Small warehouses and shippers wrap their pallets wherever those happen to stand. Many loads are too heavy or too loose to carry to a fixed machine. They need a self-propelled pallet stretch wrapper: a battery vehicle that drives round a standing load and winds film on it from base to top. One person leads it to the pallet, starts it and walks away. It works indoors on flat concrete, among people, for a shift between charges.

The maker is a sheet-metal and welding shop. Tooling money is short, and two fitters do all the assembly.

| Need | Target or limit |
|---|---|
| Volume | 300 a year |
| Factory cost | €5,000 at most |
| Tooling, whole product | €60,000 at most |
| Load height | 0.6 to 1.8 m |
| Load footprint | 800 × 600 mm and larger |
| Film reel (given) | 500 mm tall, 275 mm across, 20 kg, core 76 mm |
| Film's lower edge | 100 mm above floor or less |
| Film pull | adjustable up to 90 N |
| Travel speed | 80 m/min |
| Film's rising speed | 4.5 m/min |
| Free lane beside the load | 1.6 m |
| Height in use | 2.4 m at most |
| Height for shipping | 1.4 m at most |
| Mass without reel | 450 kg at most |
| Supply | 24 V, 400 W of installed drive power, 6 h a charge |
| Lifting | fork truck, tines 100 × 35 mm |
| Touching a person | stops within the give of whatever touches, at every speed |
| Stop functions | EN ISO 13849-1, PL d |

# The design

**What the lap asks of the machine**

The machine pulls film while it rolls. With 400 kg including the reel and a rolling resistance of 0.02, it needs 400 × 9.81 × 0.02 = 78 N, plus 90 N of film pull: 168 N in all. The 400 W limit has to cover driving and lifting together. A hard stop at 3 m/s² with the reel raised adds about 1 kN to the 1 kN that stands on the front wheels, so I size the steering for 2 kN.

**Finding the way round a pallet**

A steering motor with a distance sensor would need about 30 N m through 60° in half a second, which is 63 W. Drive and lift already use the 400 W, and the cost aim has no room for another axis. So the load steers the machine. A 320 mm idle wheel on an arm is fixed to the steered fork, 910 mm from the kingpin and 60° off the heading. A spring turns the fork toward the load, and the load pushes it back. Running straight, the spring pulls about 660 N on a 67 mm lever, or 44 N m. That presses the feeler on the load with 44 / 0.455 = 97 N.

The fork swings 60° inward and 30° outward. A welded round stop ends the outward swing and a rubber buffer the inward one. The kingpin runs in two 6005 bearings. At 60° the axle's middle follows a radius of 620 / tan 60° = 358 mm. At 91 m/min that would mean 6.4 m/s² sideways, about all that tyres can hold. A sensor therefore reads a vane on the steering lever, and beyond 35° the controller holds 60 m/min, or 2.8 m/s².

**Two driven wheels on a 358 mm radius**

The drive wheels' middles lie 290 mm either side of centre. In the tightest turn they follow radii of 68 and 648 mm, so a solid axle would scrub. Two hub motors need two controllers. One bought transaxle with a differential costs less. Its 300 W motor gives 0.99 N m at 2,900 rpm. Through 25:1 at 90% that is 22 N m, or 176 N at 250 mm wheels, against the 168 N needed, a 5% margin on an assumed rolling resistance that has to be measured. The speed is 116 rpm, or 91 m/min. Shims at the axle's flanges take up the scatter of the welded chassis.

**A chassis from one plate**

Deck, floor, skirts and bulkheads are laser-cut from 10 mm S235 and welded into a closed tub. Two 150 × 50 × 4 tubes cross it and take the fork tines. Two 12 V, 130 Ah AGM batteries stand on the deck. They hold 3.12 kWh. At rated load, motors and controls draw 22 A, or 22 × 24 × 6 = 3.17 kWh in 6 h. Lithium cells would save weight, but 76 kg of lead fits the mass limit and costs less.

**Reaching the top under a low ceiling**

The mast is a 4 mm sheet channel, 180 × 155 mm, folded in the maker's own shop; an extruded profile would need a die. It stands 2,030 mm high, and the carriage rises past it. Two 3 mm tracks inside guide acetal rollers. The reel hangs 409 mm behind the lift chain, which puts 196 × 409 / 215 = 373 N on each pair of rollers.

A 20 mm lifting screw of 5 mm lead would have to turn at 900 rpm over 1.6 m, close to whirling. I use an 08B chain and a 100 W worm gearmotor. The worm locks itself, so the lift needs no brake. Carriage and reel weigh about 40 kg, or 392 N; the drive gives 520 N and 5.4 m/min.

The mast stands between two plate cheeks on four bolts. With hood off, tiller tied down and lower bolts out, it folds 75° forward about the upper two. Its cables leave beside that pivot.

**Film pull without another motor**

Powered pre-stretch needs more motors and more than 400 W. Instead the film turns a rubber-faced roller with a braked steel drum. The spring presses the shoe with 136 N as set; at friction 0.4, a 25 mm drum radius and a 20 mm roller radius, that gives 68 N of pull. A knob adds 7 mm of compression at 17 N/mm, up to about 127 N. At 90 N and 80 m/min the drum makes 120 W of heat. The roller's solid aluminium core, 1.3 kg, takes this at about 6 K a minute; its temperature over a shift has to be worked out.

The reel is lowered from above over two acetal cones onto a flange 82 mm above the floor. A photocell in the carriage looks for the load's top 62 mm below the film's upper edge.

**Touching people**

A rubber contact strip with 20 mm of give would need 44 m/s² to stop from 80 m/min. A polycarbonate band, 5 × 100 mm and bent to a radius of 334 mm, gives about 370 mm, which needs 2.4 m/s². Its ends sit on hinged flaps, and each flap opens a switch. These switches, the emergency stop and a safety edge under the carriage act on a two-channel safety relay. The relay drops two contactors in series and the controllers' enables, and applies the brake.

**Covers and handle**

Injection moulds for body-sized covers would use up the tooling money. The HDPE shell is rotomoulded, and the ABS hood and head cover are vacuum formed. Slotted tabs meet the shell as it comes out of the mould. Only the two small PC-ABS halves of the tiller head are injection moulded, since they carry the grips, bosses and buttons. The tiller is a rolled 35 mm square tube on a hinge, held upright by a spring.

**Cables, assembly and service**

The carriage's two cables run in an energy chain inside the mast. The tiller's cable passes through the tube and the kingpin's 12 mm bore. Control gear sits on a 5 mm steel plate that also cools the controllers.

The fitters mount the transaxle, then steering and bumper. They build the mast lying flat, stand it between its cheeks, and add the carriage, electrics and batteries. Covers and tiller come last. Lifting off the hood opens the batteries and control gear; its two leads are at least 750 mm long and unplug.

**Check against the brief**

- **Volume:** not shown. The processes suit 300 a year, but the two fitters' hours have to be worked out.
- **Cost and tooling:** not costed, which has to be done before release. Load-led steering, one transaxle, lead batteries, the mechanical film brake and the cheap cover tools serve them.
- **Load height:** met; the photocell finds tops from 520 to 2,020 mm and the film reaches 2,082 mm.
- **Footprint:** to be tested; I estimate 70 mm between flank and corner on the smallest load.
- **Reel:** met; the roof plate clears it by 3 mm.
- **Lower film edge:** met, 82 mm against 100.
- **Film pull:** not shown. The brake gives about 127 N with a new lining, but near the core the film wraps the roller by only 135° with 8 N behind it, so 90 N needs a friction of ln(90 / 8) / 2.4 = 1.0. The grip has to be measured.
- **Travel speed:** to be tested; the drive gives 91 m/min and the controller caps it at 80, which the band's give, below, allows by estimate when running straight.
- **Rising speed:** met, 5.4 m/min against 4.5.
- **Lane:** met along a side at 1.31 m against 1.6; the machine is 1.43 m across at its widest. The path round corners is to be tested.
- **Height in use:** met, 2,149 mm against 2,400 with the carriage up.
- **Shipping height:** met, about 1.16 m against 1.4 folded.
- **Mass:** met, 380 kg against 450.
- **Supply:** 24 V and 400 W (300 + 100) met; 6 h missed at full load, which takes 132 Ah from 130, and lead cells give less at high current. It needs larger batteries or proof of a lighter duty.
- **Fork truck:** the tines fit the 142 × 42 mm openings. Balance is to be tested, because the mass centre lies near the rear tube. With the reel on it is 1,000 × 620 / 3,924 = 158 mm ahead of the drive axle and the tube's middle 180 mm, so the machine may tilt back on the rear tine. It can't tip over, because the tubes are closed and the front tine holds it down: 42 − 35 = 7 mm of play over the 305 mm between the tubes' middles allows 1.3°.
- **Stop on touch:** missed at the feeler wheel, which trips no switch, at the band in turns, and at the reel and carriage, which then swing outward behind the axle with no switch on their sides. They need a guard that gives and switches. For the band running straight, I estimate that 280 mm of give would hold up to about 70 m/min. At the same braking 80 m/min takes up to 280 × (80 / 70)² = 366 mm, so the band reaches 90 mm further forward than that and gives 370 mm, at some cost in room at corners. The controller caps the speed at 80 m/min. As the 70 m/min is an estimate, stops have to be measured at that cap. In turns the band's nose, 1,224 mm ahead of the drive axle, outruns the axle's middle: √(1,224² + 885²) / 885 = 1.7 times at 35°, and √(1,224² + 358²) / 358 = 3.6 times at 60°. From 80 m/min at 35° it runs on 366 × 1.7 = 622 mm, and from 60 m/min at 60° 280 × (60 / 70)² × 3.6 = 741 mm, both more than the band gives. So the speed has to fall as the fork turns, to about 40 m/min at 60°, where the nose runs on 280 × (40 / 70)² × 3.6 = 329 mm. The vane's sensor knows only 35°, so this needs a sensor of the steering angle. How far the band gives sideways has to be measured.
- **PL d:** not shown; each stop function has to be calculated, with the speed caps, which run through an ordinary PLC.

Other weak spots remain. The band trips at an estimated 40 N on the nose but at 140 N close to its ends, where the give left after tripping has to be measured. Running straight, the feeler wheel leads the band by about 10 mm, runs 290 mm to the side of it and trips no switch. The wheel needs a sprung bow ahead of it, with the band's give and a switch on the safety relay. Still to be worked out are how the bow keeps off the load at corners, how it clears the band as the fork swings, and how its cable leaves the fork. With no load to lean on, the machine drives in circles, so it has to be led by hand between pallets. If it loses a load while wrapping, the controller stops it once the steering has stayed beyond 35° for 1.4 m. A corner takes no longer, as a quarter turn at 35° is 620 / tan 35° × π / 2 = 1,391 mm. By then the machine may have turned 220° on its tightest radius. On the smallest load the corners follow so closely that the steering may stay beyond 35° between them, so the limit has to be tested there.

**Not yet safe to leave alone with a pallet**

The model that follows doesn't have the feeler's bow, the carriage's guard or the sensor of the steering angle, and all three hold up its release.

design.py (build123d, millimetres) builds the pieces and their assembly, and ends with product, the parts list, where each made piece names the folder of its shop programs. Part 1 of 5:

FILE: design.py
"""Self-propelled pallet stretch wrapper: x = 0 on the drive axle, the bumper toward -x, the pallet on the +y side."""

import functools
import math
from itertools import accumulate

from build123d import *


SIDES = (-1, 1)  # left, right
UP, DOWN, LEFT, RIGHT, FORE, AFT = (0, 0, 1), (0, 0, -1), (0, -1, 0), (0, 1, 0), (-1, 0, 0), (1, 0, 0)
STANDING = (Align.CENTER, Align.CENTER, Align.MIN)
HANGING = (Align.CENTER, Align.CENTER, Align.MAX)

# Standard parts
PITCH = {3: 0.5, 4: 0.7, 5: 0.8, 6: 1, 8: 1.25, 10: 1.5, 16: 2}  # ISO 261
CLEAR = {3: 3.4, 4: 4.5, 5: 5.5, 6: 6.6, 8: 9, 10: 11}  # ISO 273
CAP_HEAD = {3: (5.5, 2.5), 4: (7, 3), 5: (8.5, 4), 6: (10, 5), 8: (13, 6)}  # ISO 4762: diameter, key
BUTTON_HEAD = {4: (7.6, 2.2, 2.5), 5: (9.5, 2.75, 3), 6: (10.5, 3.3, 4), 8: (14, 4.4, 5)}  # ISO 7380: diameter, height, key
HEXAGON = {3: 5.5, 4: 7, 5: 8, 6: 10, 8: 13, 10: 16, 12: 18, 16: 24, 20: 30}  # across flats
BOLT_HEAD = {8: 5.3, 10: 6.4, 16: 10}  # ISO 4017
LOCK_NUT = {4: (3.2, 5), 5: (4.7, 6.2), 6: (5.2, 7), 8: (6.8, 9.2), 10: (8.4, 11.4)}  # height: hexagon, overall
B688, B6001, B6004, B6005 = (8, 16, 5), (12, 28, 8), (20, 42, 12), (25, 47, 12)  # bore, outside, width
END_WASHER, LARGE_WASHER, SCREW_FLANGE = (6.4, 20, 3), (5.3, 15, 1.2), (11.8, 1)  # ISO 7093 and ISO 7380-2, M5
WELD_PLAY = 0.3  # a cut hole round a welded spigot
TIGHT_IN_METAL, TIGHT_IN_PLASTIC = 0.01, 0.1  # of a seat, on the diameter; N7 for bearings in metal
END_PLAY = 0.4  # of an idle wheel on its axle
EDGE = 0.5  # lead-in on turned pieces
EDGE_BREAK = 0.3  # of cut edges that a hand meets: chamfered on the large pieces, tumbled on the small

# Chassis
PLATE = 10
HALF_WIDTH, SILL = 350, 25
CHANNEL_W, CHANNEL_H, CHANNEL_WALL, CHANNEL_R = 150, 50, 4, 6
CHANNEL_X, CHANNEL_Z = (-485, -180), 214
DECK_Z = CHANNEL_Z + CHANNEL_H
DECK_TOP = DECK_Z + PLATE
SKIRT_REAR, SKIRT_NOTCH = -131, (-519, 152)
TUB_HALF = HALF_WIDTH - PLATE
BULKHEAD_X, FLOOR_BAY = -430, (-455, 140, 200)  # the floor's bay for the front wheels: back, half widths
FLOOR_DRAINS, DRAIN_D = [(x, side * 280) for x in (-400, -160) for side in SIDES], 6  # they empty the tub after the coater's wash
DECK_HALF, DECK_NOSE = 325, [(-510, 325), (-630, 250), (-695, 90)]
HATCH, HATCH_X = (120, 300), -332  # reaches the tub's welds and cable
DECK_PORT, DECK_PORTS = (44, 70), [(-76, -170), (-76, 170)]  # cable ways
FRONT_PORT, REAR_PORT, BULKHEAD_PORT_D = (0, 120), (-180, 150), 50
AXLE_FLANGE_Y, AXLE_SHIM_T, AXLE_SLOT_MOUTH = 225, 2, 70  # shims of 1 to 3 take up the welded chassis's scatter
AXLE_PLATE_Y, AXLE_PLATE_REAR = AXLE_FLANGE_Y + AXLE_SHIM_T, 130
TAIL_RELIEF = (110, 140, 185)  # the brake's release lever passes: half widths, top
TAIL_WINDOW = (44, 70)  # clears the head of the idler's bolt
CHEEK_FRONT, CHEEK_PLAY, CHEEK_THREAD = 15, 1, 12  # shims take up the play
CHEEK_Z, CHEEK_BACK = (100, 600), [(177, 100), (177, 274), (151, 693), (137, 709), (115, 709)]  # heel and top of the front edge; rear edge

# Transaxle, 25:1 in two stages
WHEEL_D, WHEEL_W, WHEEL_Y, WHEEL_RIM = 250, 80, 250, 166
AXLE_Z = WHEEL_D / 2
AXLE_TUBE, AXLE_END, AXLE_D = 54, 246, 25
AXLE_FLANGE, AXLE_BOLTS = (112, 96, 14), (88, 70)
WHEEL_HUB = 74
WHEEL_KEY = (8, 7, 40, 4)  # DIN 6885: width, height, length, depth in the shaft
TRACTION_MOTOR_AT, LAYSHAFT_AT = (-25, 82), (21, 69)  # from the axle: aft, up
GEAR_CASE_W, GEAR_CASE_WALL, GEAR_CASE_R = 70, 5, (68, 48, 48)
STAGE_RATIO, FIRST_STAGE, SECOND_STAGE = 5, (15, 79), (23, 120)  # pinion and wheel diameters
SIDE_GEAR_D, BEVEL_PINION_D, BEVEL_TOE = 32, 20, 0.7  # the differential's pitch cones, 16 and 10 teeth of module 2; the small end's share of the large
CAGE_D, CAGE_ROOM, PINION_PIN_D = 56, (40, 26), 8  # the room for the bevel gears: diameter, width
TRACTION_MOTOR, TRACTION_BRAKE, TRACTION_ENCODER = (96, 135), (100, 38), (44, 22)  # diameter, length
RELEASE_LEVER, RELEASE_DIP = (8, 190, 22), 20  # rod, reach, knob

# Steering
KINGPIN_X, STEER, STEER_IN, STEER_OUT = -620, 30, 60, 30
FRONT_WHEEL_D, FRONT_WHEEL_W, FRONT_WHEEL_Y, FRONT_WHEEL_RIM = 180, 50, 55, 136
FORK_T, FORK_GAP, CROWN_Z = 8, 44, 186
CROWN_TOP = CROWN_Z + PLATE
FORK_OUTLINE = [(35, CROWN_Z), (-150, CROWN_Z), (-159, 199), (-189, 199), (-184, 128), (-200, 108), (-200, 76), (35, 62)]
CROWN_OUTLINE = [(40, -38), (40, 38), (-20, 67), (-112, 127), (-161, 51), (-131, 30), (-131, -38)]
HOUSING_D, HOUSING_Z, HOUSING_TOP, HOUSING_FLANGE, HOUSING_PCD = 62, 206, 295, 100, 82
SHIM_T = 1
LEVER_Z = HOUSING_TOP + SHIM_T
KINGPIN_BORE, KINGPIN_COLLAR, KINGPIN_FLATS, KINGPIN_TOP = 12, 31, 21, 328
KINGPIN_THREAD, KINGPIN_PITCH, KINGPIN_RELIEF, KINGPIN_NUT = 20, 1.5, (17.6, 4), 10
SPACER_TUBE = (32, 3)  # diameter, wall; precision tube between the kingpin's inner rings
LEVER_R, LEVER_W, LEVER_HUB = 70, 28, 48
LEVER_SET, LEVER_SWING = (STEER_IN - STEER_OUT) / 2, (STEER_IN + STEER_OUT) / 2
SLOW_ANGLE, VANE_R, SENSOR_BRACKET, SENSOR_BRACKET_Y = 35, 42, (30, 42, 6), -56  # the corner sensor sees the vane up to that steering angle
STOP_D, STOP_H, STOP_ALONG, TAIL_W = 25, 30, 145, 36  # the crown's tail meets the outward stop
STEERING_BUFFER, STEERING_BUFFER_Y = (40, 40, 8, 23), 305  # diameter, height, stud and its length; it catches the feeler arm when the spring swings the fork in
BUFFER_LUG_EDGE, BUFFER_LUG_SNIPE = 23, 8  # from the stud; the cut corner clears the skirt's weld
SPRING_Z, SPRING_ANCHOR = 336, (-555, -272)
POST_D, POST_NECK, POST_GROOVE, POST_HEAD = 16, 11, 6.5, 7
STEERING_SPRING = dict(wire=6, outer=52, active_coils=22, free_length=200, ends="hooks")  # 45 N m running straight, 30 at a corner

# Tiller, in the fork's frame
TILLER_TUBE, TILLER_WALL, TILLER_CORNER = 35, 2, 4
TILLER_CENTRE, TILLER_R, TILLER_ARC, TILLER_ENDS = (452, 0, 322), 670, (-17, 50), (55, 70)
TILLER_HUB, TILLER_HUB_L, TILLER_HUB_AT, TILLER_SWING = 20, 41.4, (-2, 0, 22), 55  # right down, the tube clears the bumper band at every steering angle
TILLER_PIN, TILLER_PIN_L, TILLER_BUSH = 12, FORK_GAP + 2 * FORK_T, (14, 12, 20, 1)  # bush: outside, length, flange, flange thickness
TILLER_STOP_AT = -12.5
TILLER_BUFFER = (11.6, 25, 28)  # bore, outside, length; the lug meets the bare pin beside it
TILLER_LUG_T, TILLER_LUG_ARM, TILLER_LUG_EAR = 6, (66, 100, 16), (24, 44, 46)  # from the hinge: root, tip and width; front, rear and top
TUBE_PLUG, TUBE_PLUG_HOLE = (10, 2), (11, 4.7)  # depth and flange; place and diameter
LUG_PEG_AT, FORK_PEG_AT, PEG_GROOVE = (34, 36), (-8, 124), 15
TILLER_SPRING = dict(wire=3.5, outer=28, active_coils=27, free_length=141, ends="hooks")  # 3 N m more than the lowered tiller's weight
HEAD_TILT, HEAD_WALL, HEAD_DRAFT, HEAD_NECK, HEAD_L = 12, 3, 1.5, -6, 220
HEAD_CORNER, SHUT_OFF = 1.5 * HEAD_WALL, 4  # the outside radius round the end wall; the lean of the neck's rim, where core and cavity shut
HEAD_ROWS = [(-8, -1, 44, 45), (70, 10, 48, 55), (150, 3, 66, 57), (222, -2, 80, 58)]  # along, up, width, height
HANDLE_AT, HANDLE_R, HANDLE_D = (92, 18), 86, 21
BOSS_FLOOR, BOSS_RECESS, BOSS_PILOT, BOSS_WALL, BOSS_DRAFT = 3.5, 8.6, 3.3, 2, 0.6
HEAD_BOLTS, BOLT_FLOOR, BOLT_RECESS, CRADLES = (12, 54), 4.5, 13.5, (17, 34, 60)  # two bolts draw the halves' cradles onto the tube
GRIP_BOSSES = [(130, 0), (172, 0)]
LOOP_BOSSES = [(HANDLE_AT[0] + end * HANDLE_R / 2, hand * (HANDLE_AT[1] + HANDLE_R * math.sin(math.pi / 3))) for end in SIDES for hand in SIDES]
DRIVE_BUTTON_Y, DRIVE_BUTTON_HOLE = 16, 19

# Feeler, in the fork's frame
ARM_W, ARM_H, ARM_WALL, ARM_CORNER, ARM_BEND = 40, 30, 3, 5, 200
ARM_ANGLE, ARM_START, ARM_KNEE = 33, 170, 430
FEELER_ANGLE, FEELER_REACH = 60, 910
FEELER_D, FEELER_W, FEELER_Z, FEELER_RIM = 320, 100, 45, 220
FEELER_BLOCK_H, FEELER_BORE, FEELER_STEM, FEELER_STEM_L, FEELER_CLAMPS = 60, 24.5, 24, 100, (-16, 16)
ARM_FLANGE, ARM_BOLTS = (95, 265, 90), [(112, 0), (145, -22), (145, 22)]

# Bumper: wherever the band is pushed, at least one of its ends swings its flap outward, and the flap's tail opens a switch
BAND_T, BAND_H, BAND_Z, BAND_R, BAND_CENTRE, BAND_END = 5, 100, 48, 334, -890, -526
STRIP_W, STRIP_T, STRIP_SCREWS = 22, 3, (10, 38, 62, 90)
FLAP_T, FLAP_X, FLAP_Z = 6, (-550, -523, -438), (42, 68)  # front, step, tail; sole, underside of the tail
FLAP_Y = BAND_R - BAND_T - FLAP_T
BLOCK_SCREWS_X, BLOCK_Z = (-498, -464), 54
HINGE_BLOCK, KNUCKLE_L = (88, 40, 20), 57.4
HINGE_X, HINGE_Y = -507, FLAP_Y - TILLER_HUB / 2
BRACKET_X, BRACKET_Y, BRACKET_TOP = (-485, -432), TUB_HALF - HINGE_BLOCK[1], 138
FLAP_PEG_AT, FLAP_PEG = (-465, 86), (10, 14, 8)  # shank, head, head's height
BUMPER_SWITCH_AT, BUMPER_SWITCH, SWITCH_NOSE = (-448, 120), (24, 42), 22  # diameter, length
PLUNGER_OUT, PLUNGER_TRAVEL = 37, 11  # the contacts open in the first 2
BUMPER_SPRING = dict(wire=1.4, outer=17.5, active_coils=4, free_length=33, ends="closed")  # it trips at 40 N on the nose and 20 to 80 N on the quarters

# Mast
MAST_X, MAST_DEPTH, MAST_W, MAST_T, MAST_Z, HEIGHT = 105, 155, 180, 4, 30, 2030
MAST_REAR, MAST_IN, MAST_HALF_IN = MAST_X + MAST_DEPTH, MAST_X + MAST_T, MAST_W / 2 - MAST_T
CAP_T, CAP_LIP, CAP_SCREWS_X, CAP_SCREW_DOWN = 2, 22, (122, 198), 17
MAST_TOP, MAST_CORNER, MAST_SCREW_AT = HEIGHT - 2 * CAP_T, 10, (121, 1975)  # the lone screw stands clear of the fold
# For shipping, with the hood off, the tiller tied down and the lower bolts out, the mast folds 75 degrees forward about the upper bolts
MAST_BOLTS, NUT_PAD = [(155, 130), (132, 690)], 30
HEAD_PLATE_L, EYE_AT, EYE = 90, (130, -20), (45, 25)  # DIN 580 M10, for raising the mast alone; the machine is lifted by its fork channels
TRACK_W, TRACK_FLANGE, TRACK_T = 50, 30, 3
TRACK_X = MAST_REAR - TRACK_W / 2
BRIDGE_T, BRIDGE_LEG, BRIDGE_SHELF, BRIDGE_SCREW = 6, 40, (46, 110), (68, 27)
BUFFER_D, BUFFER_H, BUFFER_Y, BUFFER_GAP = 20, 20, 44, 5
COVER_OUT, COVER_Z, COVER_SLOPES, COVER_DRAFT, COVER_EDGE = 120, (1580, 2018), (20, 9), 3, 8
COVER_SCREWS_Z, COVER_PLAY = (1660, 1860), 0.7
BEACON_AT, BEACON_D, BEACON_L, BEACON_BASE, BEACON_SCREWS = (-46, 1466), 56, 62, 18, 38
BEACON_RIBS = (4, 9, 14, 19, 24)
SENSOR_D, SENSOR_L, SENSOR_GAP, SENSORS_Z = 12, 50, 2, (328, 1828)  # they trip 12 before each end
GUARD, GUARD_POST, GUARD_PITCH, GUARDS_Z = (80, 2), 65, 482, (530, 1516)  # each half comes out with the carriage at the other end
GUARD_WINGS = (96, 56, 140)  # they box in a sprocket: across, deep, long
GUARD_POSTS_Z = [z + step * GUARD_PITCH for z in GUARDS_Z for step in (-1, 0, 1)]
CARRIER, CARRIER_R, CARRIER_PITCH, CARRIER_BEND_Z, CARRIER_ENDS = (15, 16.5, 2), 38, 20, 190, (1040, 230)  # energy chain: height, width, wall
MAST_PORTS, PORT_D = [(-64, 1612), (-64, 660), (28, 660)], 25  # the cables leave the mast beside its pivot

# Lift
LIFT = 1500
CHAIN_PITCH, CHAIN_ROLLER, CHAIN_PIN, CHAIN_PLATE, CHAIN_WIDTHS = 12.7, 8.51, 4.45, 11.8, (7.75, 11.3, 14.5, 17)  # ISO 606 08B-1
CHAIN_LINKS, TEETH = 300, 15
SPROCKET_R = CHAIN_PITCH / 2 / math.sin(math.pi / TEETH)
SPROCKET_OD, SPROCKET_T, SPROCKET_HUB, SPROCKET_L, SPROCKET_BORE = 66, 7.2, 45, 28, 20
SPROCKET_KEY = (6, 6, 20, 3.5)  # DIN 6885
CHAIN_SPAN = (CHAIN_LINKS - TEETH) / 2 * CHAIN_PITCH
CHAIN_X, SPROCKET_Z = 150, 1935
IDLER_Z = SPROCKET_Z - CHAIN_SPAN
SLIDE_CHEEK_Y, SLIDE_CHEEK_T = 44, 8
CHAIN_Y = SPROCKET_R + CHAIN_PLATE / 2 - SLIDE_CHEEK_Y
CLAMP, CLAMP_Z, CLAMP_SCREWS = (40, 68, 18), SPROCKET_Z - 132 * CHAIN_PITCH, (30, 44)
CLAMP_CHANNEL, CLAMP_ROLLERS, CLAMP_GAP, CLAMP_DEPTH = 6, 5, 8.8, 12
WORM_RATIO, WORM_CENTRES, WORM_OUT, WORM_CASE = 80, 40, 45, (96, 64)
WORM_FLANGE, WORM_BOLTS, WORM_PILOT, WORM_BARREL = 90, 70, 50, (48, 60, 46)
LIFT_MOTOR, LIFT_ENCODER = (76, 150), (50, 22)
IDLER_STUD, IDLER_BORE, IDLER_W, IDLER_RACE, IDLER_SLOT = 25, 16, 12, 24, 20
COACH_BOLT = (24, 5, 3.5, 65)  # ISO 8678 M10: head, its height, square neck, length; a socket reaches its nut from behind, under the raised carriage
STUD_WASHER = (10.5, 22, 4)
JACK_LUG, JACK_UP, JACK_OUT = (28, 30), 32, 15

# Slide
SLIDE_X, SLIDE_T, SLIDE_W, SLIDE_FLANGE, SLIDE_Z = 289, 5, 190, 27, (123, 386)
SLIDE_HOLES_X, SLIDE_HOLES_Z = 270, (148, 178, 261, 291)
SLIDE_CHEEK_X, CHAIN_NOSE, CABLE_NOSE = 214, (128, 200, 340), (182, 228, 290)  # nose: front, bottom, top
FLAG_X, FLAG_H = 123, 24  # the limit sensors see it
ROLLER_D, ROLLER_W, ROLLER_Y, ROLLERS_Z = 42, 14, 66, (147, 362)  # 2 less than the track
ROLLERS = [(TRACK_X + side * 0.9, z) for side, z in zip(SIDES, ROLLERS_Z)]  # the overhung carriage holds the lower ones on the front flange and the upper ones on the rear
PIN_COLLAR, SLIDE_HORN = 16, (256, 433)  # rear and top of the cheeks above the plate
PAD, PAD_NUT, PADS_Z, PAD_PLAY = (16, 50), 8, (192, 412), 0.3  # thread and length; the pads are set to the tracks, and changed, from between the cheeks
CARRIAGE_BOLTS, CARRIAGE_PORT, CARRIAGE_PORT_D = [(y, z) for y in (-64, -26) for z in (150, 368)], (-28, 338), 20

# Film carriage; the arm's frame has its origin on the spindle
# The film runs from the reel round the brake roller, then round the gate's guide roller and the far one to the load
SPINDLE_AT, ARM_SKEW = (559, -161), -22
REEL_D, REEL_H, REEL_Z, REEL_GAP = 275, 500, 82, 3  # roof and gate clear a full reel as it is lowered on
CARRIAGE_T, FOOT_Z, ROOF_Z = 4, 68, 642
FOOT_T, FOOT_END = 10, 62
EDGE_SPAN, EDGE_HALF, EDGE_PROFILE = (-283, -8), 47, (15, 20)  # the safety edge round the foot's underside: width, height
EDGE_LEAD = (-275, EDGE_HALF - EDGE_PROFILE[0] / 2)
UPRIGHT_Y, UPRIGHT_REAR, UPRIGHT_NOTCH, UPRIGHT_HOLES = (-85, -5), 336, (325, 552), [(324, 493), (324, 124)]
UPRIGHT_NICKS_Z, UPRIGHT_WINDOW_Z = (569, 606, 624), 291
PHOTOCELL, PHOTOCELL_Z, PHOTOCELL_WINDOW = (32, 50, 38), 520, (18, 36)  # it sees the load's top as the film stands 62 above it
PHOTOCELL_SCREWS, PHOTOCELL_SEAT = [(sum(UPRIGHT_Y) / 2 + side * 18, PHOTOCELL_Z) for side in SIDES], 20
FOOT_OUTLINE = [(0, -48), (0, 48), (-108, 48), (-170, 118), (-198, 118), (-210, 62), (-315, 46), (-287, -48)]
ROOF_OUTLINE = [(-126, -58), (-128, 84), (-170, 118), (-198, 118), (-212, 66), (-311, 46), (-279, -34), (-228, -34), (-218, -58)]
GATE_SPAN, GATE_OUT, GATE_Z, GATE_FLANGE = (-221, -133), -56, (74, 636), 50
GATE_ARC = [(GATE_SPAN[1], 112), (-206, 340), (GATE_SPAN[1], 568)]
GATE_TAB = 26  # the lower flange ends short of the guide roller
GATE_BOLT, GUIDE_ROLLER_AT, BRAKE_ROLLER_AT = (-208, -24), (-178, -24), (-153, 64)
EXIT_ROLLER_AT = (-182, 102)  # behind the first guide roller
GUIDE_TUBE, BRAKE_CORE, BRAKE_RUBBER = (20, 3), 34, 40  # every roller overruns the film by 10 or more at each edge
STUB_COLLAR, DRUM_D, DRUM_L = 3, 50, 46  # the drum lies above the film
DRUM_BORE, DRUM_TIGHT, CORE_SPIGOT, CORE_RELIEF = 22, 0.05, 20, (20, 20)  # the solid aluminium core draws the heat out of the drum
GUIDE_COLLAR, GUIDE_PLAY, GUIDE_HANGER = 10, 0.4, 13
KNOB_Z, KNOB_D, KNOB_H, KNOB_STUD = 610, 50, 22, 30
BARREL_D, BARREL_BORE, BARREL_L, BARREL_NUT = 24, 20, 79, 10
SHOE_L, THRUST_L, BRAKE_SPRING_L, KNOB_NUT = 24, 5, 47, 4  # the shoe from the spring's seat to the drum
SHOE_POCKET, SHOE_HEAD, LINING_T = (15.5, 28), (32, 16, 27), 3  # pocket: diameter, depth; head: diameter, from, to
BRAKE_SPRING = dict(wire=2.5, outer=15, active_coils=12, free_length=55, ends="closed")
SPINDLE_D, SPINDLE_TOP, PEDESTAL_D, PEDESTAL_H = 12, 476, 30, 41
CONE_Z, CONE_H, CONE_TIP, CONE_D = 113, 34, 38, 74  # a 76 core passes both cones and stands on the flange
CONE_FLANGE, CONE_WAIST, CONE_BORE, CONE_JOURNAL = (96, 10), 60, 36, SPINDLE_D + 0.2
DRAG_RING = (40, 60, 4)  # its bore clears the pedestal's weld; it bears the reel's weight and the drag spring: 8 to 13 N of back tension from core to full reel
COLLAR, COLLAR_Z, DRAG_WASHER = (22, 12), 169, (13, 24, 2.5)  # DIN 705; ISO 7089
DRAG_SPRING = dict(wire=1.6, outer=17, active_coils=4, free_length=27, ends="closed")

# Covers
HULL_BASE, HULL_FULLNESS = 60, 3.6
HULL_ROWS = [  # x, half width, top
    (-740, 30, 120), (-738, 48, 195), (-734, 73, 272), (-725, 108, 360), (-695, 179, 475), (-637, 270, 590), (-568, 330, 673), (-494, 354, 732), (-409, 359, 775),
    (-309, 359, 803), (-195, 359, 812), (-110, 359, 805), (-45, 359, 800), (5, 359, 804), (42, 358, 808), (66, 357, 798), (78, 356, 775), (84, 355, 752),
    (98, 353, 738), (120, 350, 735), (143, 345, 728), (158, 340, 705), (170, 333, 655), (184, 320, 575), (197, 298, 460), (204, 268, 340), (208, 232, 230), (210, 190, 120)]
HOOD_WALL, SHELL_WALL, HOOD_GAP, HOOD_LAP = 3, 4, 0.5, 18
SHELL_INSET = HOOD_WALL + HOOD_GAP
HOOD_Z, HOOD_SPAN, HOOD_RAKES, HOOD_CORNER = 432, (-516, 28), (12, 8), 105
GRIP_X, GRIP_Z, GRIP_R, GRIP_BAND = -236, 374, 93, 28
SCOOP_TOP, SCOOP_LEAN, SCOOP_W, SCOOP_WALLS = (GRIP_X, -319, 572), 14, 134, (46, 34)  # walls: sides, top
PLUG_DOWN, PLUG_D = 60, 13
HOOD_SCREWS = [(GRIP_X, -1, 476), (-380, 1, 441), (-100, 1, 441)]  # x, side, z
SHELL_HEM = [(-780, 211), (-563, 211), (-563, 267), (30, 267)]
SHELL_ARCH, SHELL_TAIL = [(100, 232), (140, 148)], [(154, 146), (182, 175), (240, 175)]
MAST_GAP = 2
SHELL_SCREWS_X, TAB_UP = (-506, -352, -174, -8), 15
TAB_T, TAB_W, TAB_FOOT, TAB_LEG, TAB_LEAN = 5, 16, 44, 24, 1.5
SHELL_TAB_FOOT, TAB_SLOT_AT, TAB_FLOAT, HOOD_HOLE = 50, 36, 4, 7  # the tabs slide and swivel to meet the shell as moulded, and are then tightened
INSERT_D, INSERT_L, INSERT_HEAD = 7, 4.5, (8.5, 0.4)

# Control panel, in its own plane
PANEL_AT, PANEL_SLOPE, PANEL_SIZE, PANEL_T, PANEL_RIM = (-176, -251, 708), 50, (316, 200), 2, 5
GASKET_W, GASKET_T, GASKET_GAP = 12.5, 2, 1.4  # the foam is squeezed to the gap
PANEL_WINDOW = (294, 114, 14)  # seen from above
PANEL_STUDS, CHEEK_SLOPES, PLINTH_SLOPES, PLINTH_DEPTH = (302, 186), (30, 24), (35, 52, 64), 50
SCREEN_AT, BEZEL, GLASS, SCREEN_BODY, SCREEN_SCREWS = (-26, 6), (246, 162, 8), (214, 132), (226, 138, 38), (200, 150)  # the glass covers the 7 inch display and its keys
RESET_AT, STOP_AT, BUTTON_HOLE = (130, 45), (130, -27), 22.3  # IEC 60947-5-1

# Batteries and control gear
BATTERY, BATTERY_X, BATTERY_PITCH, BATTERY_POST = (176, 410, 227), -320, 176.5, (55, 165, 5)
TRAY, TRAY_T, TRAY_LIP = (357, 414), 2, 25
BATTERY_Z = DECK_TOP + TRAY_T
BATTERY_TOP = BATTERY_Z + BATTERY[2]
STRAP, TIE_ROD_SPAN, TIE_ROD_L = (410, 30, 15, 2), 380, 270
CHARGER, CHARGER_AT, CHARGER_SCREWS = (80, 180, 90), (-390, 251), 200
CABLE_POST, CABLE_POST_AT = (16, 165), (-135, 242)  # the charger's leads are tied to it
INLET_PANEL, INLET_PANEL_AT, INLET_WINDOW = (130, 110, 3, 36), (-91, 324), (116, 66, 12)
INLET_Z, INLET_X, ISOLATOR_X, INLET_CUT, INLET_SCREWS = 345, -124, -68, (20, 28), 40  # IEC 60320 C14
GEAR_PLATE, GEAR_PLATE_Z, GEAR_SCREWS_Z = (540, 5), (310, 670), (325, 550)  # it is the heat sink of the controllers
GEAR_X = CHEEK_FRONT - GEAR_PLATE[1]
RAIL_AT, RAIL_L, RAIL_SCREWS, RAIL = (0, 615), 500, 484, (35, 7.5, 27, 1)  # EN 60715
PLC, PLC_Y = (110, 100, 75), -130
SAFETY_RELAY, SAFETY_RELAY_Y = (22.5, 100, 114), -62
CONTACTOR, CONTACTORS_Y = (45, 80, 75), (57, 104)
FUSE, MAIN_FUSE_Y, CONTROL_FUSE_Y = (18, 80, 72), 210, -39
BLOCK, PLUS_BLOCK_Y, MINUS_BLOCK_Y = (60, 80, 75), 2, 160
DUCT, DUCT_AT, DUCT_PITCH, DUCT_SLOT, DUCT_SCREWS = (480, 40, 60, 1.5), (0, 515), 20, 12, 440
TRACTION_DRIVE, TRACTION_DRIVE_AT = (130, 100, 45), (180, 405)
LIFT_DRIVE, LIFT_DRIVE_AT = (110, 100, 45), (20, 405)
DRIVE_SCREWS, FOOT_FLANGE = 116, 3
BOARD, BOARD_AT, BOARD_HOLES, BOARD_UP = (200, 100, 1.6), (-165, 405), (190, 90), 10
BOARD_PLUGS = {  # place along the board, nets by pin
    "J1": (-58, ["+24V_IN", "GND", "RUN", "GND", "RUN_2", "GND", "RESET_2", "RESET_4", "RUN", "RUN"]),  # supply, contactors' coils and mirror contacts, controllers' enables
    "J2": (45, ["+24V", "GND", "RUN", "STRAIGHT", "REVERSE", "FORWARD", "DRIVE_B", "DRIVE_A", "PHOTOCELL", "BEACON_ON", "LIFT_B", "LIFT_A", "LOWER", "UPPER"]),  # PLC
    "J3": (62, ["+24V", "GND", "STOP_A1", "STOP_A2", "STOP_B1", "STOP_B2", "RESET_1", "RESET_2"]),  # touchscreen, emergency stop, reset
    "J4": (-66, ["+24V_S", "GND", "UPPER", "+24V_S", "GND", "LOWER", "+24V_S", "GND", "LIFT_A", "LIFT_B", "+24V", "BEACON"]),  # mast
    "J5": (-23, ["+24V_S", "GND", "PHOTOCELL", "STOP_A4", "STOP_A5", "STOP_B4", "STOP_B5"]),
    "J6": (14, ["+24V_S", "GND", "DRIVE_A", "DRIVE_B"]),  # traction encoder
    "J7": (42, ["STOP_A2", "STOP_A3", "STOP_B2", "STOP_B3", "STOP_A3", "STOP_A4", "STOP_B3", "STOP_B4"]),  # bumper switches
    "J8": (75, ["+24V_S", "FORWARD", "+24V_S", "REVERSE", "+24V_S", "GND", "STRAIGHT"]),  # tiller, corner sensor
    "J9": (-10, ["+24V", "GND", "+24V", "RUN", "STOP_A1", "STOP_A5", "STOP_B1", "STOP_B5", "RESET_1", "RESET_4", "+24V", "RUN_2"])}  # safety relay
EARTH_AT, LUG_T, TIE_MOUNT = (-230, 305), 1.2, (19, 5)


def at(point, way=UP, across=None):
    """The place whose z points that way."""
    return Plane(origin=point, x_dir=across, z_dir=way).location


def lengthwise(y):
    """For a plate sketched in x and z, whose thickness runs from y to the left."""
    return Pos(0, y, 0) * Rot(90, 0, 0)


def crosswise(x):
    """For a plate sketched in y and z, whose thickness runs aft from x."""
    return Plane.YZ.offset(x).location


def pair(y, thickness):
    """The left and the right place of a lengthwise plate whose inner face lies y from the middle."""
    return [lengthwise(-y), lengthwise(y + thickness)]


def spot(place, *point):
    return (place * Pos(*point)).position


def way(place, direction=UP):
    return spot(place, *direction) - place.position


def corners(width, height, centre=(0, 0)):
    return [(centre[0] + a * width / 2, centre[1] + b * height / 2) for a in SIDES for b in SIDES]


def tan(degrees):
    return math.tan(math.radians(degrees))


def hooks(spring, first, second):
    """The crowns of an extension spring's hooks, in the grooves of two posts."""
    beyond = (second - first).normalized() * (POST_NECK + spring["wire"]) / 2
    return first - beyond, second + beyond


def span(ends):
    return ends[1] - ends[0]


def on_tiller(angle):
    """A place on the tiller's arc: z along the tube, x toward the arc's centre."""
    return Pos(TILLER_CENTRE) * Rot(0, angle, 0) * Pos(-TILLER_R, 0, 0)


def on_gear_plate(y, z, out=0):
    """A place on the gear plate: x to the left, y up, z out of the plate."""
    return at((GEAR_X - out, y, z), FORE, LEFT)


FLIP = Rot(180, 0, 0)
KINGPIN = Pos(KINGPIN_X, 0, 0)
FORK = KINGPIN * Rot(0, 0, -STEER)
LEVER = FORK * Rot(0, 0, LEVER_SET)
STEERING_STOP = spot(KINGPIN * Rot(0, 0, LEVER_SWING), STOP_ALONG, (TAIL_W + STOP_D) / 2, CHANNEL_Z - STOP_H)
HOUSING_SCREWS = [tuple((KINGPIN * place).position)[:2] for place in PolarLocations(HOUSING_PCD / 2, 4, 45)]
STEERING_HOOKS = hooks(STEERING_SPRING, Vector(*SPRING_ANCHOR, SPRING_Z), spot(LEVER, LEVER_R, 0, SPRING_Z))
CORNER_SENSOR = KINGPIN * at((0, -VANE_R - SENSOR_GAP, LEVER_Z + FORK_T / 2), LEFT)
TILLER_FOOT = on_tiller(TILLER_ARC[0]) * Pos(0, 0, -TILLER_ENDS[0])
TILLER_PIVOT = spot(TILLER_FOOT, *TILLER_HUB_AT)
TILLER_HINGE = FORK * at(TILLER_PIVOT, LEFT)
TILLER_STOP = on_tiller(TILLER_STOP_AT) * at(((TILLER_TUBE + TILLER_BUFFER[1]) / 2, FORK_GAP / 2, 0), LEFT)
TILLER_LUG = TILLER_FOOT * Pos(TILLER_HUB_AT) * lengthwise(FORK_GAP / 2 - 2 * PEG_GROOVE)  # x out of the tube's back, y along it
SPRING_PEGS = [FORK * at((FORK_PEG_AT[0], FORK_GAP / 2, FORK_PEG_AT[1]), LEFT), FORK * TILLER_LUG * Pos(*LUG_PEG_AT) * FLIP]
TILLER_HOOKS = hooks(TILLER_SPRING, *[spot(peg, 0, 0, PEG_GROOVE) for peg in SPRING_PEGS])
TILLER_NECK = FORK * on_tiller(TILLER_ARC[1]) * Rot(0, -90, 0)  # x along the tube's upper straight
TILLER_HEAD = TILLER_NECK * Rot(0, HEAD_TILT, 0)
TUBE_FACES = {side: Plane(Rot(0, -HEAD_TILT, 0) * at((0, 0, side * TILLER_TUBE / 2), (0, 0, side))) for side in SIDES}  # in the head's frame
HEAD_SEATS = {side: [(x, 0, face.origin.Z + (x - face.origin.X) * tan(HEAD_TILT) + side * BOLT_FLOOR) for x in HEAD_BOLTS] for side, face in TUBE_FACES.items()}
FEELER_ARM = Rot(0, 0, 180 - ARM_ANGLE)  # x along the arm's first leg
FEELER_LEG = Vector(FEELER_REACH, 0).rotate(Axis.Z, ARM_ANGLE - FEELER_ANGLE) - Vector(ARM_KNEE, 0)
ARM_TURN = math.degrees(math.atan2(-FEELER_LEG.Y, FEELER_LEG.X))
ARM_LEGS = ARM_KNEE - ARM_START - ARM_BEND * tan(ARM_TURN / 2), FEELER_LEG.length - ARM_W / 2 - ARM_BEND * tan(ARM_TURN / 2)
ARM_Z = CROWN_TOP - ARM_H / 2
ARM_LEAN = ARM_ANGLE + STEER_IN - 90  # past square to the chassis, on the buffer
BUFFER_LUG_X = KINGPIN_X + ARM_W / 2 / math.cos(math.radians(ARM_LEAN)) + (STEERING_BUFFER_Y + STEERING_BUFFER[0] / 2 - EDGE) * tan(ARM_LEAN) + STEERING_BUFFER[1]
FEELER = FORK * FEELER_ARM * Pos(FEELER_LEG + Vector(ARM_KNEE, 0)) * Rot(0, 0, -ARM_TURN)
FLAP_HINGES = [Pos(HINGE_X, side * HINGE_Y, BLOCK_Z + (HINGE_BLOCK[2] + TILLER_PIN_L) / 2) for side in SIDES]
FLAP_SWING = round(math.degrees(math.atan2(FLAP_Y - BRACKET_Y - 2 * FLAP_PEG[2], FLAP_PEG_AT[0] - HINGE_X + FLAP_PEG[1] / 2 - EDGE)), 1)  # until the pegs' heads meet
AXLE = at((0, 0, AXLE_Z), LEFT, AFT)  # x aft, y up
HALF_AXLES = [AXLE, AXLE * FLIP]
BEVEL_PINIONS = [at(AXLE.position, direction) for direction in (FORE, AFT)]
TRACTION_SHAFT = AXLE * Pos(*TRACTION_MOTOR_AT) * FLIP  # z to the right
SPROCKET = at((CHAIN_X, CHAIN_Y, SPROCKET_Z), FORE, DOWN)
IDLER = SPROCKET * Pos(CHAIN_SPAN, 0, 0)
WORM_BOX = at((MAST_X, CHAIN_Y, SPROCKET_Z), FORE, LEFT)
WORM = at((MAST_X - WORM_OUT, CHAIN_Y + WORM_CENTRES, SPROCKET_Z - WORM_BARREL[1]), DOWN)
SLIDE_ROLLERS = [at((x, side * ROLLER_Y, z), (0, side, 0)) for side in SIDES for x, z in ROLLERS]
SIDE_PADS = [at((TRACK_X, side * SLIDE_CHEEK_Y, z), (0, -side, 0)) for side in SIDES for z in PADS_Z]
BRIDGES = [Pos(MAST_REAR, 0, SLIDE_Z[0] - BUFFER_H - BUFFER_GAP), Pos(MAST_REAR, 0, SLIDE_HORN[1] + LIFT + BUFFER_H + BUFFER_GAP) * FLIP]
CARRIER_X, CARRIER_Y = [MAST_IN + CARRIER[0] / 2 + step * 2 * CARRIER_R for step in (0, 1)], SLIDE_CHEEK_Y + SLIDE_CHEEK_T + CARRIER[1] / 2 + 0.5
CARRIER_LUGS = [at((MAST_IN, CARRIER_Y, CARRIER_ENDS[0] + CARRIER_PITCH / 2), AFT, DOWN), at((CARRIER_X[1], SLIDE_CHEEK_Y + SLIDE_CHEEK_T, CARRIER_ENDS[1] + CARRIER_PITCH / 2), RIGHT, DOWN)]
SENSOR_Y, SENSOR_TIP = -SLIDE_CHEEK_Y - SLIDE_CHEEK_T / 2, FLAG_X - SENSOR_GAP
CARRIAGE = Pos(*SPINDLE_AT) * Rot(0, 0, ARM_SKEW)
BRAKE_ROLLER = CARRIAGE * Pos(*BRAKE_ROLLER_AT)
BRAKE_ENDS = [BRAKE_ROLLER * Pos(0, 0, FOOT_Z), BRAKE_ROLLER * Pos(0, 0, ROOF_Z) * FLIP]
GUIDE_ENDS = [CARRIAGE * Pos(*centre) * end for centre in (GUIDE_ROLLER_AT, EXIT_ROLLER_AT) for end in (Pos(0, 0, FOOT_Z), Pos(0, 0, GATE_Z[1] - CARRIAGE_T) * FLIP)]
GATE_SPACER = GATE_Z[0] - FOOT_Z
BRAKE_CORE_L = ROOF_Z - FOOT_Z - 2 * STUB_COLLAR - DRUM_L
GUIDE_TUBE_L = GATE_Z[1] - CARRIAGE_T - FOOT_Z - STUB_COLLAR - GUIDE_HANGER - GUIDE_PLAY
FILM_BRAKE = CARRIAGE * at((BRAKE_ROLLER_AT[0], 0, KNOB_Z), RIGHT, UP)  # z from the knob to the drum
SHOE_AT = BRAKE_ROLLER_AT[1] - DRUM_D / 2 - SHOE_L
THRUST_AT = SHOE_AT - BRAKE_SPRING_L - THRUST_L
KNOB_TRAVEL = GATE_OUT - KNOB_NUT - THRUST_AT + KNOB_STUD
PANEL = Pos(PANEL_AT) * Rot(PANEL_SLOPE, 0, 0)
SCOOP = Pos(SCOOP_TOP) * Rot(90 - SCOOP_LEAN, 0, 0)
PHOTOCELL_PLACE = Pos(SLIDE_X + CARRIAGE_T, sum(UPRIGHT_Y) / 2, PHOTOCELL_Z)
BOARD_PLACE = on_gear_plate(*BOARD_AT, BOARD_UP)
BATTERIES = [Pos(BATTERY_X, 0, BATTERY_Z) * Rot(0, 0, turn) * Pos(BATTERY_PITCH / 2, 0, 0) for turn in (180, 0)]
POLES = [spot(place, BATTERY_POST[0], side * BATTERY_POST[1], BATTERY[2] + BATTERY_POST[2]) for place in BATTERIES for side in SIDES]  # minus, plus, minus, plus
INLET_FACE = at((0, INLET_PANEL_AT[1] + INLET_PANEL[2], INLET_Z), RIGHT, AFT)
TIES = {  # the copy that each cable tie mount sticks on, and its place, with x along the cable
    **{f"mast {z}": ("Mast-1", at((MAST_IN, -68, z), AFT, DOWN)) for z in (1500, 1380, 1180, 980, 790)},
    **{f"riser {z}": ("Mast-1", at((MAST_IN, MAST_PORTS[2][0], z), AFT, DOWN)) for z in (1080, 770)},
    **{f"face {z}": ("Mast-1", at((MAST_X, -25, z), FORE, UP)) for z in (450, 610)},
    **{f"{name} pivot": (f"Mast cheek-{number}", at((55, side * (MAST_W / 2 + CHEEK_PLAY), 470), (0, -side, 0), DOWN)) for number, name, side in ((1, "left", -1), (2, "right", 1))},
    "upright": ("Carriage upright-1", at((SLIDE_X + 20, UPRIGHT_Y[1] - CARRIAGE_T, 210), LEFT, UP)),
    **{name: ("Electrical plate-1", at((GEAR_X, y, z), FORE, UP)) for name, y, z in (("plate", -257, 490), ("drives", 90, 440))},
    "screen": ("Touchscreen-1", PANEL * Pos(-20, -45, GASKET_GAP + PANEL_T - SCREEN_BODY[2]) * FLIP),
    "loop": ("Mast-1", CARRIER_LUGS[0] * Pos(-25, 0)),
    "slide": ("Cable cheek-1", CARRIER_LUGS[1] * Pos(-25, 0)),
    "cheek": ("Cable cheek-1", at((SLIDE_CHEEK_X + 16, SLIDE_CHEEK_Y, 325), LEFT, FORE)),
    "fork": ("Fork cheek-1", FORK * at((-55, -FORK_GAP / 2, 118), RIGHT, UP)),
    **{f"deck {-x}": ("Deck-1", at((x, -240, DECK_TOP), UP, AFT)) for x in (-420, -260, -100)},
    "strap": ("Battery strap-1", at((-200, 0, BATTERY_TOP + STRAP[2]), UP, AFT)),
    "cross": ("Deck-1", at((-50, -80, DECK_TOP), UP, LEFT)),
    **{f"{name} bay": ("Front bulkhead-1", at((BULKHEAD_X, side * 110, FRONT_PORT[1]), FORE, (0, -side, 0))) for name, side in zip(("left", "right"), SIDES)},
    "tub": ("Rear bulkhead-1", at((SKIRT_REAR - PLATE, -70, REAR_PORT[1]), FORE, LEFT)),
    "photocell": ("Carriage upright-1", at((SLIDE_X + CARRIAGE_T, sum(UPRIGHT_Y) / 2, 420), AFT, DOWN)),
}


# Sketches that many pieces share

def outline(points, radius=0):
    with BuildSketch(mode=Mode.PRIVATE) as sketch:
        with BuildLine():
            Polyline(points, close=True)
        make_face()
        if radius:
            fillet(sketch.vertices(), radius)
    face = sketch.face()
    return face if face.normal_at().Z > 0 else -face


def half_section(*points, edge=EDGE):
    """The section of a round piece through (diameter, z) points, anticlockwise, with its square outside corners chamfered."""
    ring, broken = [Vector(d / 2, z) for d, z in points], []
    for before, corner, after in zip(ring[-1:] + ring, ring, ring[1:] + ring[:1]):
        coming, going = corner - before, after - corner
        if edge and corner.X > 0 and coming.normalized().cross(going.normalized()).Z > 0.999 and min(coming.length, going.length) > 2 * edge:
            broken += [corner - coming.normalized() * edge, corner + going.normalized() * edge]
        else:
            broken.append(corner)
    return Plane.XZ * outline(broken)


def tapped_end(size, z, depth):
    """Section points of a tapped hole from its mouth at z to the drill's point; the depth is signed."""
    core, sign = size - PITCH[size], math.copysign(1, depth)
    floor = z + depth + sign * 3 * PITCH[size]
    return [(size, z), (size, z + depth), (core, z + depth), (core, floor), (0, floor + sign * 0.3 * core)]


def folded(points, thickness, radius=None):
    """The section of a folded sheet along its middle line; the inner radius is the thickness unless given."""
    with BuildSketch(mode=Mode.PRIVATE) as sketch:
        with BuildLine():
            FilletPolyline(points, radius=(radius or thickness) + thickness / 2)
        trace(line_width=thickness)
    return sketch.sketch


# Standard parts

def make_ring(bore, outside, height):
    with BuildPart() as ring:
        with BuildSketch():
            Circle(outside / 2)
            Circle(bore / 2, mode=Mode.SUBTRACT)
        extrude(amount=height)
    return ring.part


@functools.cache
def make_cap_screw(size, length):
    head, key = CAP_HEAD[size]
    with BuildPart() as screw:
        revolve(half_section((0, -length), (size, -length), (size, 0), (head, 0), (head, 0.9 * size), (head - 0.2 * size, size), (0, size), edge=0), Axis.Z)
        with BuildSketch(Plane.XY.offset(size)):
            RegularPolygon(key / 2, 6, major_radius=False)
        extrude(amount=-0.55 * size, mode=Mode.SUBTRACT)
    return screw.part


@functools.cache
def make_button_screw(size, length):
    head, height, key = BUTTON_HEAD[size]
    with BuildPart() as screw:
        with BuildSketch(Plane.XZ):
            with BuildLine():
                Polyline((0.65 * key, height), (0, height), (0, -length), (size / 2, -length), (size / 2, 0), (head / 2, 0), (head / 2, 0.15 * height))
                RadiusArc((head / 2, 0.15 * height), (0.65 * key, height), -0.6 * head)
            make_face()
        revolve(axis=Axis.Z)
        with BuildSketch(Plane.XY.offset(height)):
            RegularPolygon(key / 2, 6, major_radius=False)
        extrude(amount=-0.6 * height, mode=Mode.SUBTRACT)
    return screw.part


@functools.cache
def make_flanged_screw(length):
    with BuildPart() as screw:
        add(make_button_screw(5, length))
        Cylinder(SCREW_FLANGE[0] / 2, SCREW_FLANGE[1], align=STANDING)
    return screw.part


@functools.cache
def make_bolt(size, length):
    with BuildPart() as bolt:
        with BuildSketch():
            RegularPolygon(HEXAGON[size] / 2, 6, major_radius=False)
        extrude(amount=BOLT_HEAD[size])
        Cylinder(size / 2, length, align=HANGING)
    return bolt.part


@functools.cache
def make_set_screw(size, length):
    with BuildPart() as screw:
        revolve(half_section((0, -length), (size, -length), (size, 0), (0, 0)), Axis.Z)
        with BuildSketch():
            RegularPolygon(size / 4, 6, major_radius=False)
        extrude(amount=-size / 2, mode=Mode.SUBTRACT)
    return screw.part


@functools.cache
def make_nut(size, height):
    with BuildPart() as nut:
        with BuildSketch():
            RegularPolygon(HEXAGON[size] / 2, 6, major_radius=False)
            Circle(size / 2, mode=Mode.SUBTRACT)
        extrude(amount=height)
    return nut.part


@functools.cache
def make_lock_nut(size):
    height, overall = LOCK_NUT[size]
    with BuildPart() as nut:
        add(make_nut(size, height))
        revolve(half_section((size, height), (0.94 * HEXAGON[size], height), (0.8 * HEXAGON[size], overall), (size, overall), edge=0), Axis.Z)
    return nut.part


def make_coach_bolt():
    head, height, neck, length = COACH_BOLT
    with BuildPart() as bolt:
        revolve(half_section((0, -length), (10, -length), (10, 0), (head, 0), (head, 1), (head / 2, height), (0, height), edge=0), Axis.Z)
        Box(10, 10, neck, align=HANGING)
    return bolt.part


def make_mast_shim():
    with BuildPart() as shim:
        with BuildSketch():
            RectangleRounded(35, 35, 3)
            SlotCenterPoint((20, 0), (0, 0), CLEAR[10], mode=Mode.SUBTRACT)
        extrude(amount=CHEEK_PLAY)
    return shim.part


def make_tie_rod():
    with BuildPart() as rod:
        Cylinder(8 / 2, TIE_ROD_L, align=HANGING)
    return rod.part


def make_pin(diameter, length):
    with BuildPart() as pin:
        Cylinder(diameter / 2, length, align=STANDING)
    return pin.part


@functools.cache
def make_inner_ring(bore, outside, width):
    return make_ring(bore, bore + 0.32 * (outside - bore), width)


@functools.cache
def make_outer_ring(bore, outside, width):
    return make_ring(bore + 0.32 * (outside - bore) + 0.1, outside, width)


def make_key(width, height, length, depth):
    """It lies along z, with the floor of its keyway at x = 0."""
    with BuildPart() as key:
        with BuildSketch(Plane.YZ):
            SlotOverall(length, width, rotation=90)
        extrude(amount=height)
    return key.part


def make_coil(spring, length):
    # A spring is drawn as the room that its wire takes, with a post's way through each hook
    with BuildPart() as coil:
        add(make_ring(spring["outer"] - 2 * spring["wire"], spring["outer"], length))
        if spring["ends"] == "hooks":
            eye = (POST_NECK + spring["wire"]) / 2
            with Locations([at((0, 0, z), LEFT) for z in (eye, length - eye)]):
                Hole(POST_D / 2)
    return coil.part


def make_grommet(hole, wall):
    with BuildPart() as grommet:
        revolve(half_section((hole - 6, -2), (hole + 6, -2), (hole + 6, 0), (hole, 0), (hole, wall), (hole + 2, wall), (hole - 1, wall + 2), (hole - 6, wall + 2)), Axis.Z)
    return grommet.part


def make_edge_trim():
    """It lines one of the deck's cable ways."""
    with BuildPart() as trim:
        for z, height, lip in ((-2, 2, 1), (0, PLATE, 0), (PLATE, 2, 3)):
            with BuildSketch(Plane.XY.offset(z)):
                for grow, mode in ((lip, Mode.ADD), (-2, Mode.SUBTRACT)):
                    RectangleRounded(*(size + 2 * grow for size in DECK_PORT), 2 * PLATE + grow, mode=mode)
            extrude(amount=height)
    return trim.part


def make_tie_mount():
    side, height = TIE_MOUNT
    with BuildPart() as mount:
        Box(side, side, 1.5, align=STANDING)
        Box(side / 2, side / 2, height, align=STANDING)
        with Locations((0, 0, 1.5)):
            Box(5, side, 2, align=STANDING, mode=Mode.SUBTRACT)
    return mount.part

# Chassis

def make_skirt():
    front, rear = CHANNEL_X
    notch_x, notch_z = SKIRT_NOTCH
    half = CHANNEL_W / 2
    with BuildPart() as skirt:
        with BuildSketch() as face:
            add(outline([(front - half, CHANNEL_Z), (front - half, notch_z), (notch_x, notch_z), (notch_x, SILL), (SKIRT_REAR, SILL), (SKIRT_REAR, CHANNEL_Z),
                         (rear - half, CHANNEL_Z), (rear - half, DECK_Z), (front + half, DECK_Z), (front + half, CHANNEL_Z)]))
            fillet(face.vertices().filter_by_position(Axis.Y, SILL, notch_z), PLATE / 2)
            with Locations([(x, BLOCK_Z) for x in BLOCK_SCREWS_X]):
                Circle(CLEAR[5] / 2, mode=Mode.SUBTRACT)
        extrude(amount=PLATE)
    return skirt.part


def make_fork_channel():
    with BuildPart() as channel:
        with BuildSketch():
            RectangleRounded(CHANNEL_W, CHANNEL_H, CHANNEL_R)
            offset(amount=-CHANNEL_WALL, mode=Mode.SUBTRACT)
        extrude(amount=HALF_WIDTH, both=True)
        chamfer(channel.edges().filter_by(Axis.Z, reverse=True), EDGE_BREAK)
    return channel.part


def make_floor():
    """It shuts the tub, and runs on under the bumper's switches."""
    back, narrow, wide = FLOOR_BAY
    right = [(SKIRT_REAR, TUB_HALF), (SKIRT_NOTCH[0] + PLATE / 2, TUB_HALF), (SKIRT_NOTCH[0] + PLATE / 2, wide), (back, narrow)]
    with BuildPart() as floor:
        extrude(outline(right + [(x, -y) for x, y in reversed(right)]), PLATE)
        with Locations(FLOOR_DRAINS):
            Hole(DRAIN_D / 2)
    return floor.part


def make_bulkhead(port):
    with BuildPart() as bulkhead:
        with BuildSketch():
            add(outline([(-TUB_HALF, SILL + PLATE), (TUB_HALF, SILL + PLATE), (TUB_HALF, CHANNEL_Z), (-TUB_HALF, CHANNEL_Z)]))
            with Locations(port):
                Circle(BULKHEAD_PORT_D / 2, mode=Mode.SUBTRACT)
        extrude(amount=PLATE)
    return bulkhead.part


def make_axle_plate():
    """Its flared slot leads the axle's tube up to a seat that squares it."""
    step, seat = CHANNEL_X[1] + CHANNEL_W / 2, (AXLE_TUBE + 0.5) / 2
    with BuildPart() as plate:
        with BuildSketch():
            add(outline([(SKIRT_REAR, SILL), (AXLE_PLATE_REAR, SILL), (AXLE_PLATE_REAR, DECK_Z), (step, DECK_Z), (step, CHANNEL_Z), (SKIRT_REAR, CHANNEL_Z)]))
            with Locations((0, AXLE_Z)):
                Circle(seat, mode=Mode.SUBTRACT)
            add(outline([(-AXLE_SLOT_MOUTH / 2, SILL), (AXLE_SLOT_MOUTH / 2, SILL), (seat, AXLE_Z), (-seat, AXLE_Z)]), mode=Mode.SUBTRACT)
            with Locations(corners(*AXLE_BOLTS, (0, AXLE_Z))):
                Circle(CLEAR[10] / 2, mode=Mode.SUBTRACT)
        extrude(amount=PLATE)
    return plate.part


def make_axle_shim():
    with BuildPart() as shim:
        with BuildSketch():
            RectangleRounded(*AXLE_FLANGE[:2], PLATE)
            SlotCenterPoint((0, AXLE_FLANGE[1]), (0, 0), AXLE_TUBE + 2, mode=Mode.SUBTRACT)
            with Locations(corners(*AXLE_BOLTS)):
                Circle(CLEAR[10] / 2, mode=Mode.SUBTRACT)
        extrude(amount=AXLE_SHIM_T)
    return shim.part


def make_tail_plate():
    foot, waist, top = TAIL_RELIEF
    right = [(foot, SILL), (waist, top), (AXLE_PLATE_Y, top), (AXLE_PLATE_Y, DECK_Z)]
    with BuildPart() as plate:
        with BuildSketch() as face:
            add(outline(right + [(-y, z) for y, z in reversed(right)]))
            fillet(face.vertices().filter_by_position(Axis.X, -waist, waist), PLATE)
            with Locations((CHAIN_Y, IDLER_Z)):
                RectangleRounded(*TAIL_WINDOW, PLATE, mode=Mode.SUBTRACT)
        extrude(amount=PLATE)
    return plate.part


def make_deck():
    right = [(MAST_X, DECK_HALF), *DECK_NOSE]
    with BuildPart() as deck:
        with BuildSketch():
            add(outline(right + [(x, -y) for x, y in reversed(right)], PLATE))
            with Locations((HATCH_X, 0)):
                RectangleRounded(*HATCH, 2 * PLATE, mode=Mode.SUBTRACT)
            with Locations(DECK_PORTS):
                RectangleRounded(*DECK_PORT, 2 * PLATE, mode=Mode.SUBTRACT)
            with Locations((KINGPIN_X, 0)):
                Circle((HOUSING_D + 0.5) / 2, mode=Mode.SUBTRACT)
            with Locations(HOUSING_SCREWS):
                Circle(CLEAR[8] / 2, mode=Mode.SUBTRACT)
            with Locations([(BATTERY_X + side * TIE_ROD_SPAN / 2, 0) for side in SIDES]):
                Circle(8 / 2, mode=Mode.SUBTRACT)
            with Locations(EARTH_AT, *tab_screws(), *[(CHARGER_AT[0] + side * CHARGER_SCREWS / 2, CHARGER_AT[1]) for side in SIDES]):
                Circle(5 / 2, mode=Mode.SUBTRACT)
        extrude(amount=PLATE)
    return deck.part


def make_mast_cheek():
    low, top = CHEEK_Z
    with BuildPart() as cheek:
        with BuildSketch():
            add(outline([(CHEEK_FRONT, DECK_TOP), (MAST_X, DECK_TOP), (MAST_X, low), *CHEEK_BACK, (CHEEK_FRONT, top)]))
            with Locations(MAST_BOLTS):
                Circle(CLEAR[10] / 2, mode=Mode.SUBTRACT)
        extrude(amount=PLATE)
        for z in GEAR_SCREWS_Z:
            mouth = at((CHEEK_FRONT, z, PLATE / 2), AFT)
            revolve(mouth * half_section((0, 0), *tapped_end(5, 0, CHEEK_THREAD), edge=0), Axis(mouth), mode=Mode.SUBTRACT)
    return cheek.part


TAB_SEAT = at((0, -TAB_UP * tan(TAB_LEAN), TAB_UP), (0, 1, tan(TAB_LEAN)), AFT)


def make_cover_tab(foot=TAB_FOOT):
    """Its foot lies on z = 0, and the outer face of its leg rises from the origin."""
    with BuildPart() as tab:
        extrude(Plane.YZ * folded([(-foot, TAB_T / 2), (-TAB_T / 2 * (1 + tan(TAB_LEAN)), TAB_T / 2), (-TAB_T / 2 - TAB_LEG * tan(TAB_LEAN), TAB_LEG)], TAB_T), TAB_W / 2, both=True)
        with Locations(TAB_SEAT):
            Hole(5 / 2, 2 * TAB_T)
    return tab.part


def make_shell_tab():
    with BuildPart() as tab:
        add(make_cover_tab(SHELL_TAB_FOOT))
        with BuildSketch(), Locations((0, -TAB_SLOT_AT)):
            SlotCenterToCenter(2 * TAB_FLOAT, CLEAR[5], rotation=90)
        extrude(amount=TAB_T, mode=Mode.SUBTRACT)
    return tab.part


def make_battery_tray():
    length, width = TRAY
    with BuildPart() as tray:
        with BuildSketch():
            RectangleRounded(length - 4 * TRAY_T, width - 4 * TRAY_T, 5)
            RectangleRounded(*STRAP[:2], 5)
            with GridLocations(TIE_ROD_SPAN, 0, 2, 1):
                Circle(CLEAR[8] / 2, mode=Mode.SUBTRACT)
        extrude(amount=TRAY_T)
        for plane, across, lip in ((Plane.YZ, width, length * 0.8), *[(Plane.XZ.offset(side * width / 4), length, width * 0.3) for side in SIDES]):
            half = (across + TRAY_T) / 2
            extrude(plane * folded([(-half, TRAY_LIP), (-half, TRAY_T / 2), (half, TRAY_T / 2), (half, TRAY_LIP)], TRAY_T), lip / 2, both=True)
    return tray.part


def make_battery_strap():
    length, width, height, wall = STRAP
    with BuildPart() as strap:
        with BuildSketch(Plane.YZ):
            RectangleRounded(width, height, wall + 1)
            offset(amount=-wall, mode=Mode.SUBTRACT)
        extrude(amount=length / 2, both=True)
        with GridLocations(TIE_ROD_SPAN, 0, 2, 1):
            Hole(CLEAR[8] / 2)
    return strap.part


def make_cable_post():
    return make_pin(*CABLE_POST)


def make_inlet_panel():
    width, height, thickness, foot = INLET_PANEL
    with BuildPart() as panel:
        extrude(Plane.YZ * folded([(-foot, thickness / 2), (thickness / 2, thickness / 2), (thickness / 2, height)], thickness), width / 2, both=True)
        with BuildSketch(Plane.XZ):
            with Locations((INLET_X - INLET_PANEL_AT[0], INLET_Z - DECK_TOP)):
                RectangleRounded(*INLET_CUT, 2)
                with GridLocations(0, INLET_SCREWS, 1, 2):
                    Circle(3 / 2)
            with Locations((ISOLATOR_X - INLET_PANEL_AT[0], INLET_Z - DECK_TOP)):
                Circle(BUTTON_HOLE / 2)
        extrude(amount=-thickness, mode=Mode.SUBTRACT)
    return panel.part


# Transaxle and drive wheels; z is the axle

def gear_case_outline(inset):
    with BuildSketch(mode=Mode.PRIVATE) as sketch:
        for centre, radius in zip([(0, 0), TRACTION_MOTOR_AT, LAYSHAFT_AT], GEAR_CASE_R):
            with Locations(centre):
                Circle(radius - inset)
    return sketch.sketch


def make_transaxle_case():
    seat = AXLE_END - 7 - B6005[2]
    with BuildPart() as case:
        extrude(gear_case_outline(0), GEAR_CASE_W / 2)
        Cylinder(AXLE_TUBE / 2, AXLE_END, align=STANDING)
        with BuildSketch(Plane.XY.offset(AXLE_FLANGE_Y)):
            RectangleRounded(*AXLE_FLANGE[:2], 10)
            with Locations(corners(*AXLE_BOLTS)):
                Circle(10 / 2, mode=Mode.SUBTRACT)
        extrude(amount=-AXLE_FLANGE[2])
        extrude(gear_case_outline(GEAR_CASE_WALL), GEAR_CASE_W / 2 - GEAR_CASE_WALL, mode=Mode.SUBTRACT)
        revolve(half_section((0, 0), (40, 0), (40, seat), (B6005[1], seat), (B6005[1], AXLE_END), (0, AXLE_END), edge=0), Axis.Z, mode=Mode.SUBTRACT)
        with Locations(TRACTION_MOTOR_AT, LAYSHAFT_AT):
            Hole(12.1 / 2, GEAR_CASE_W)
        mirror(about=Plane.XY)
    return case.part
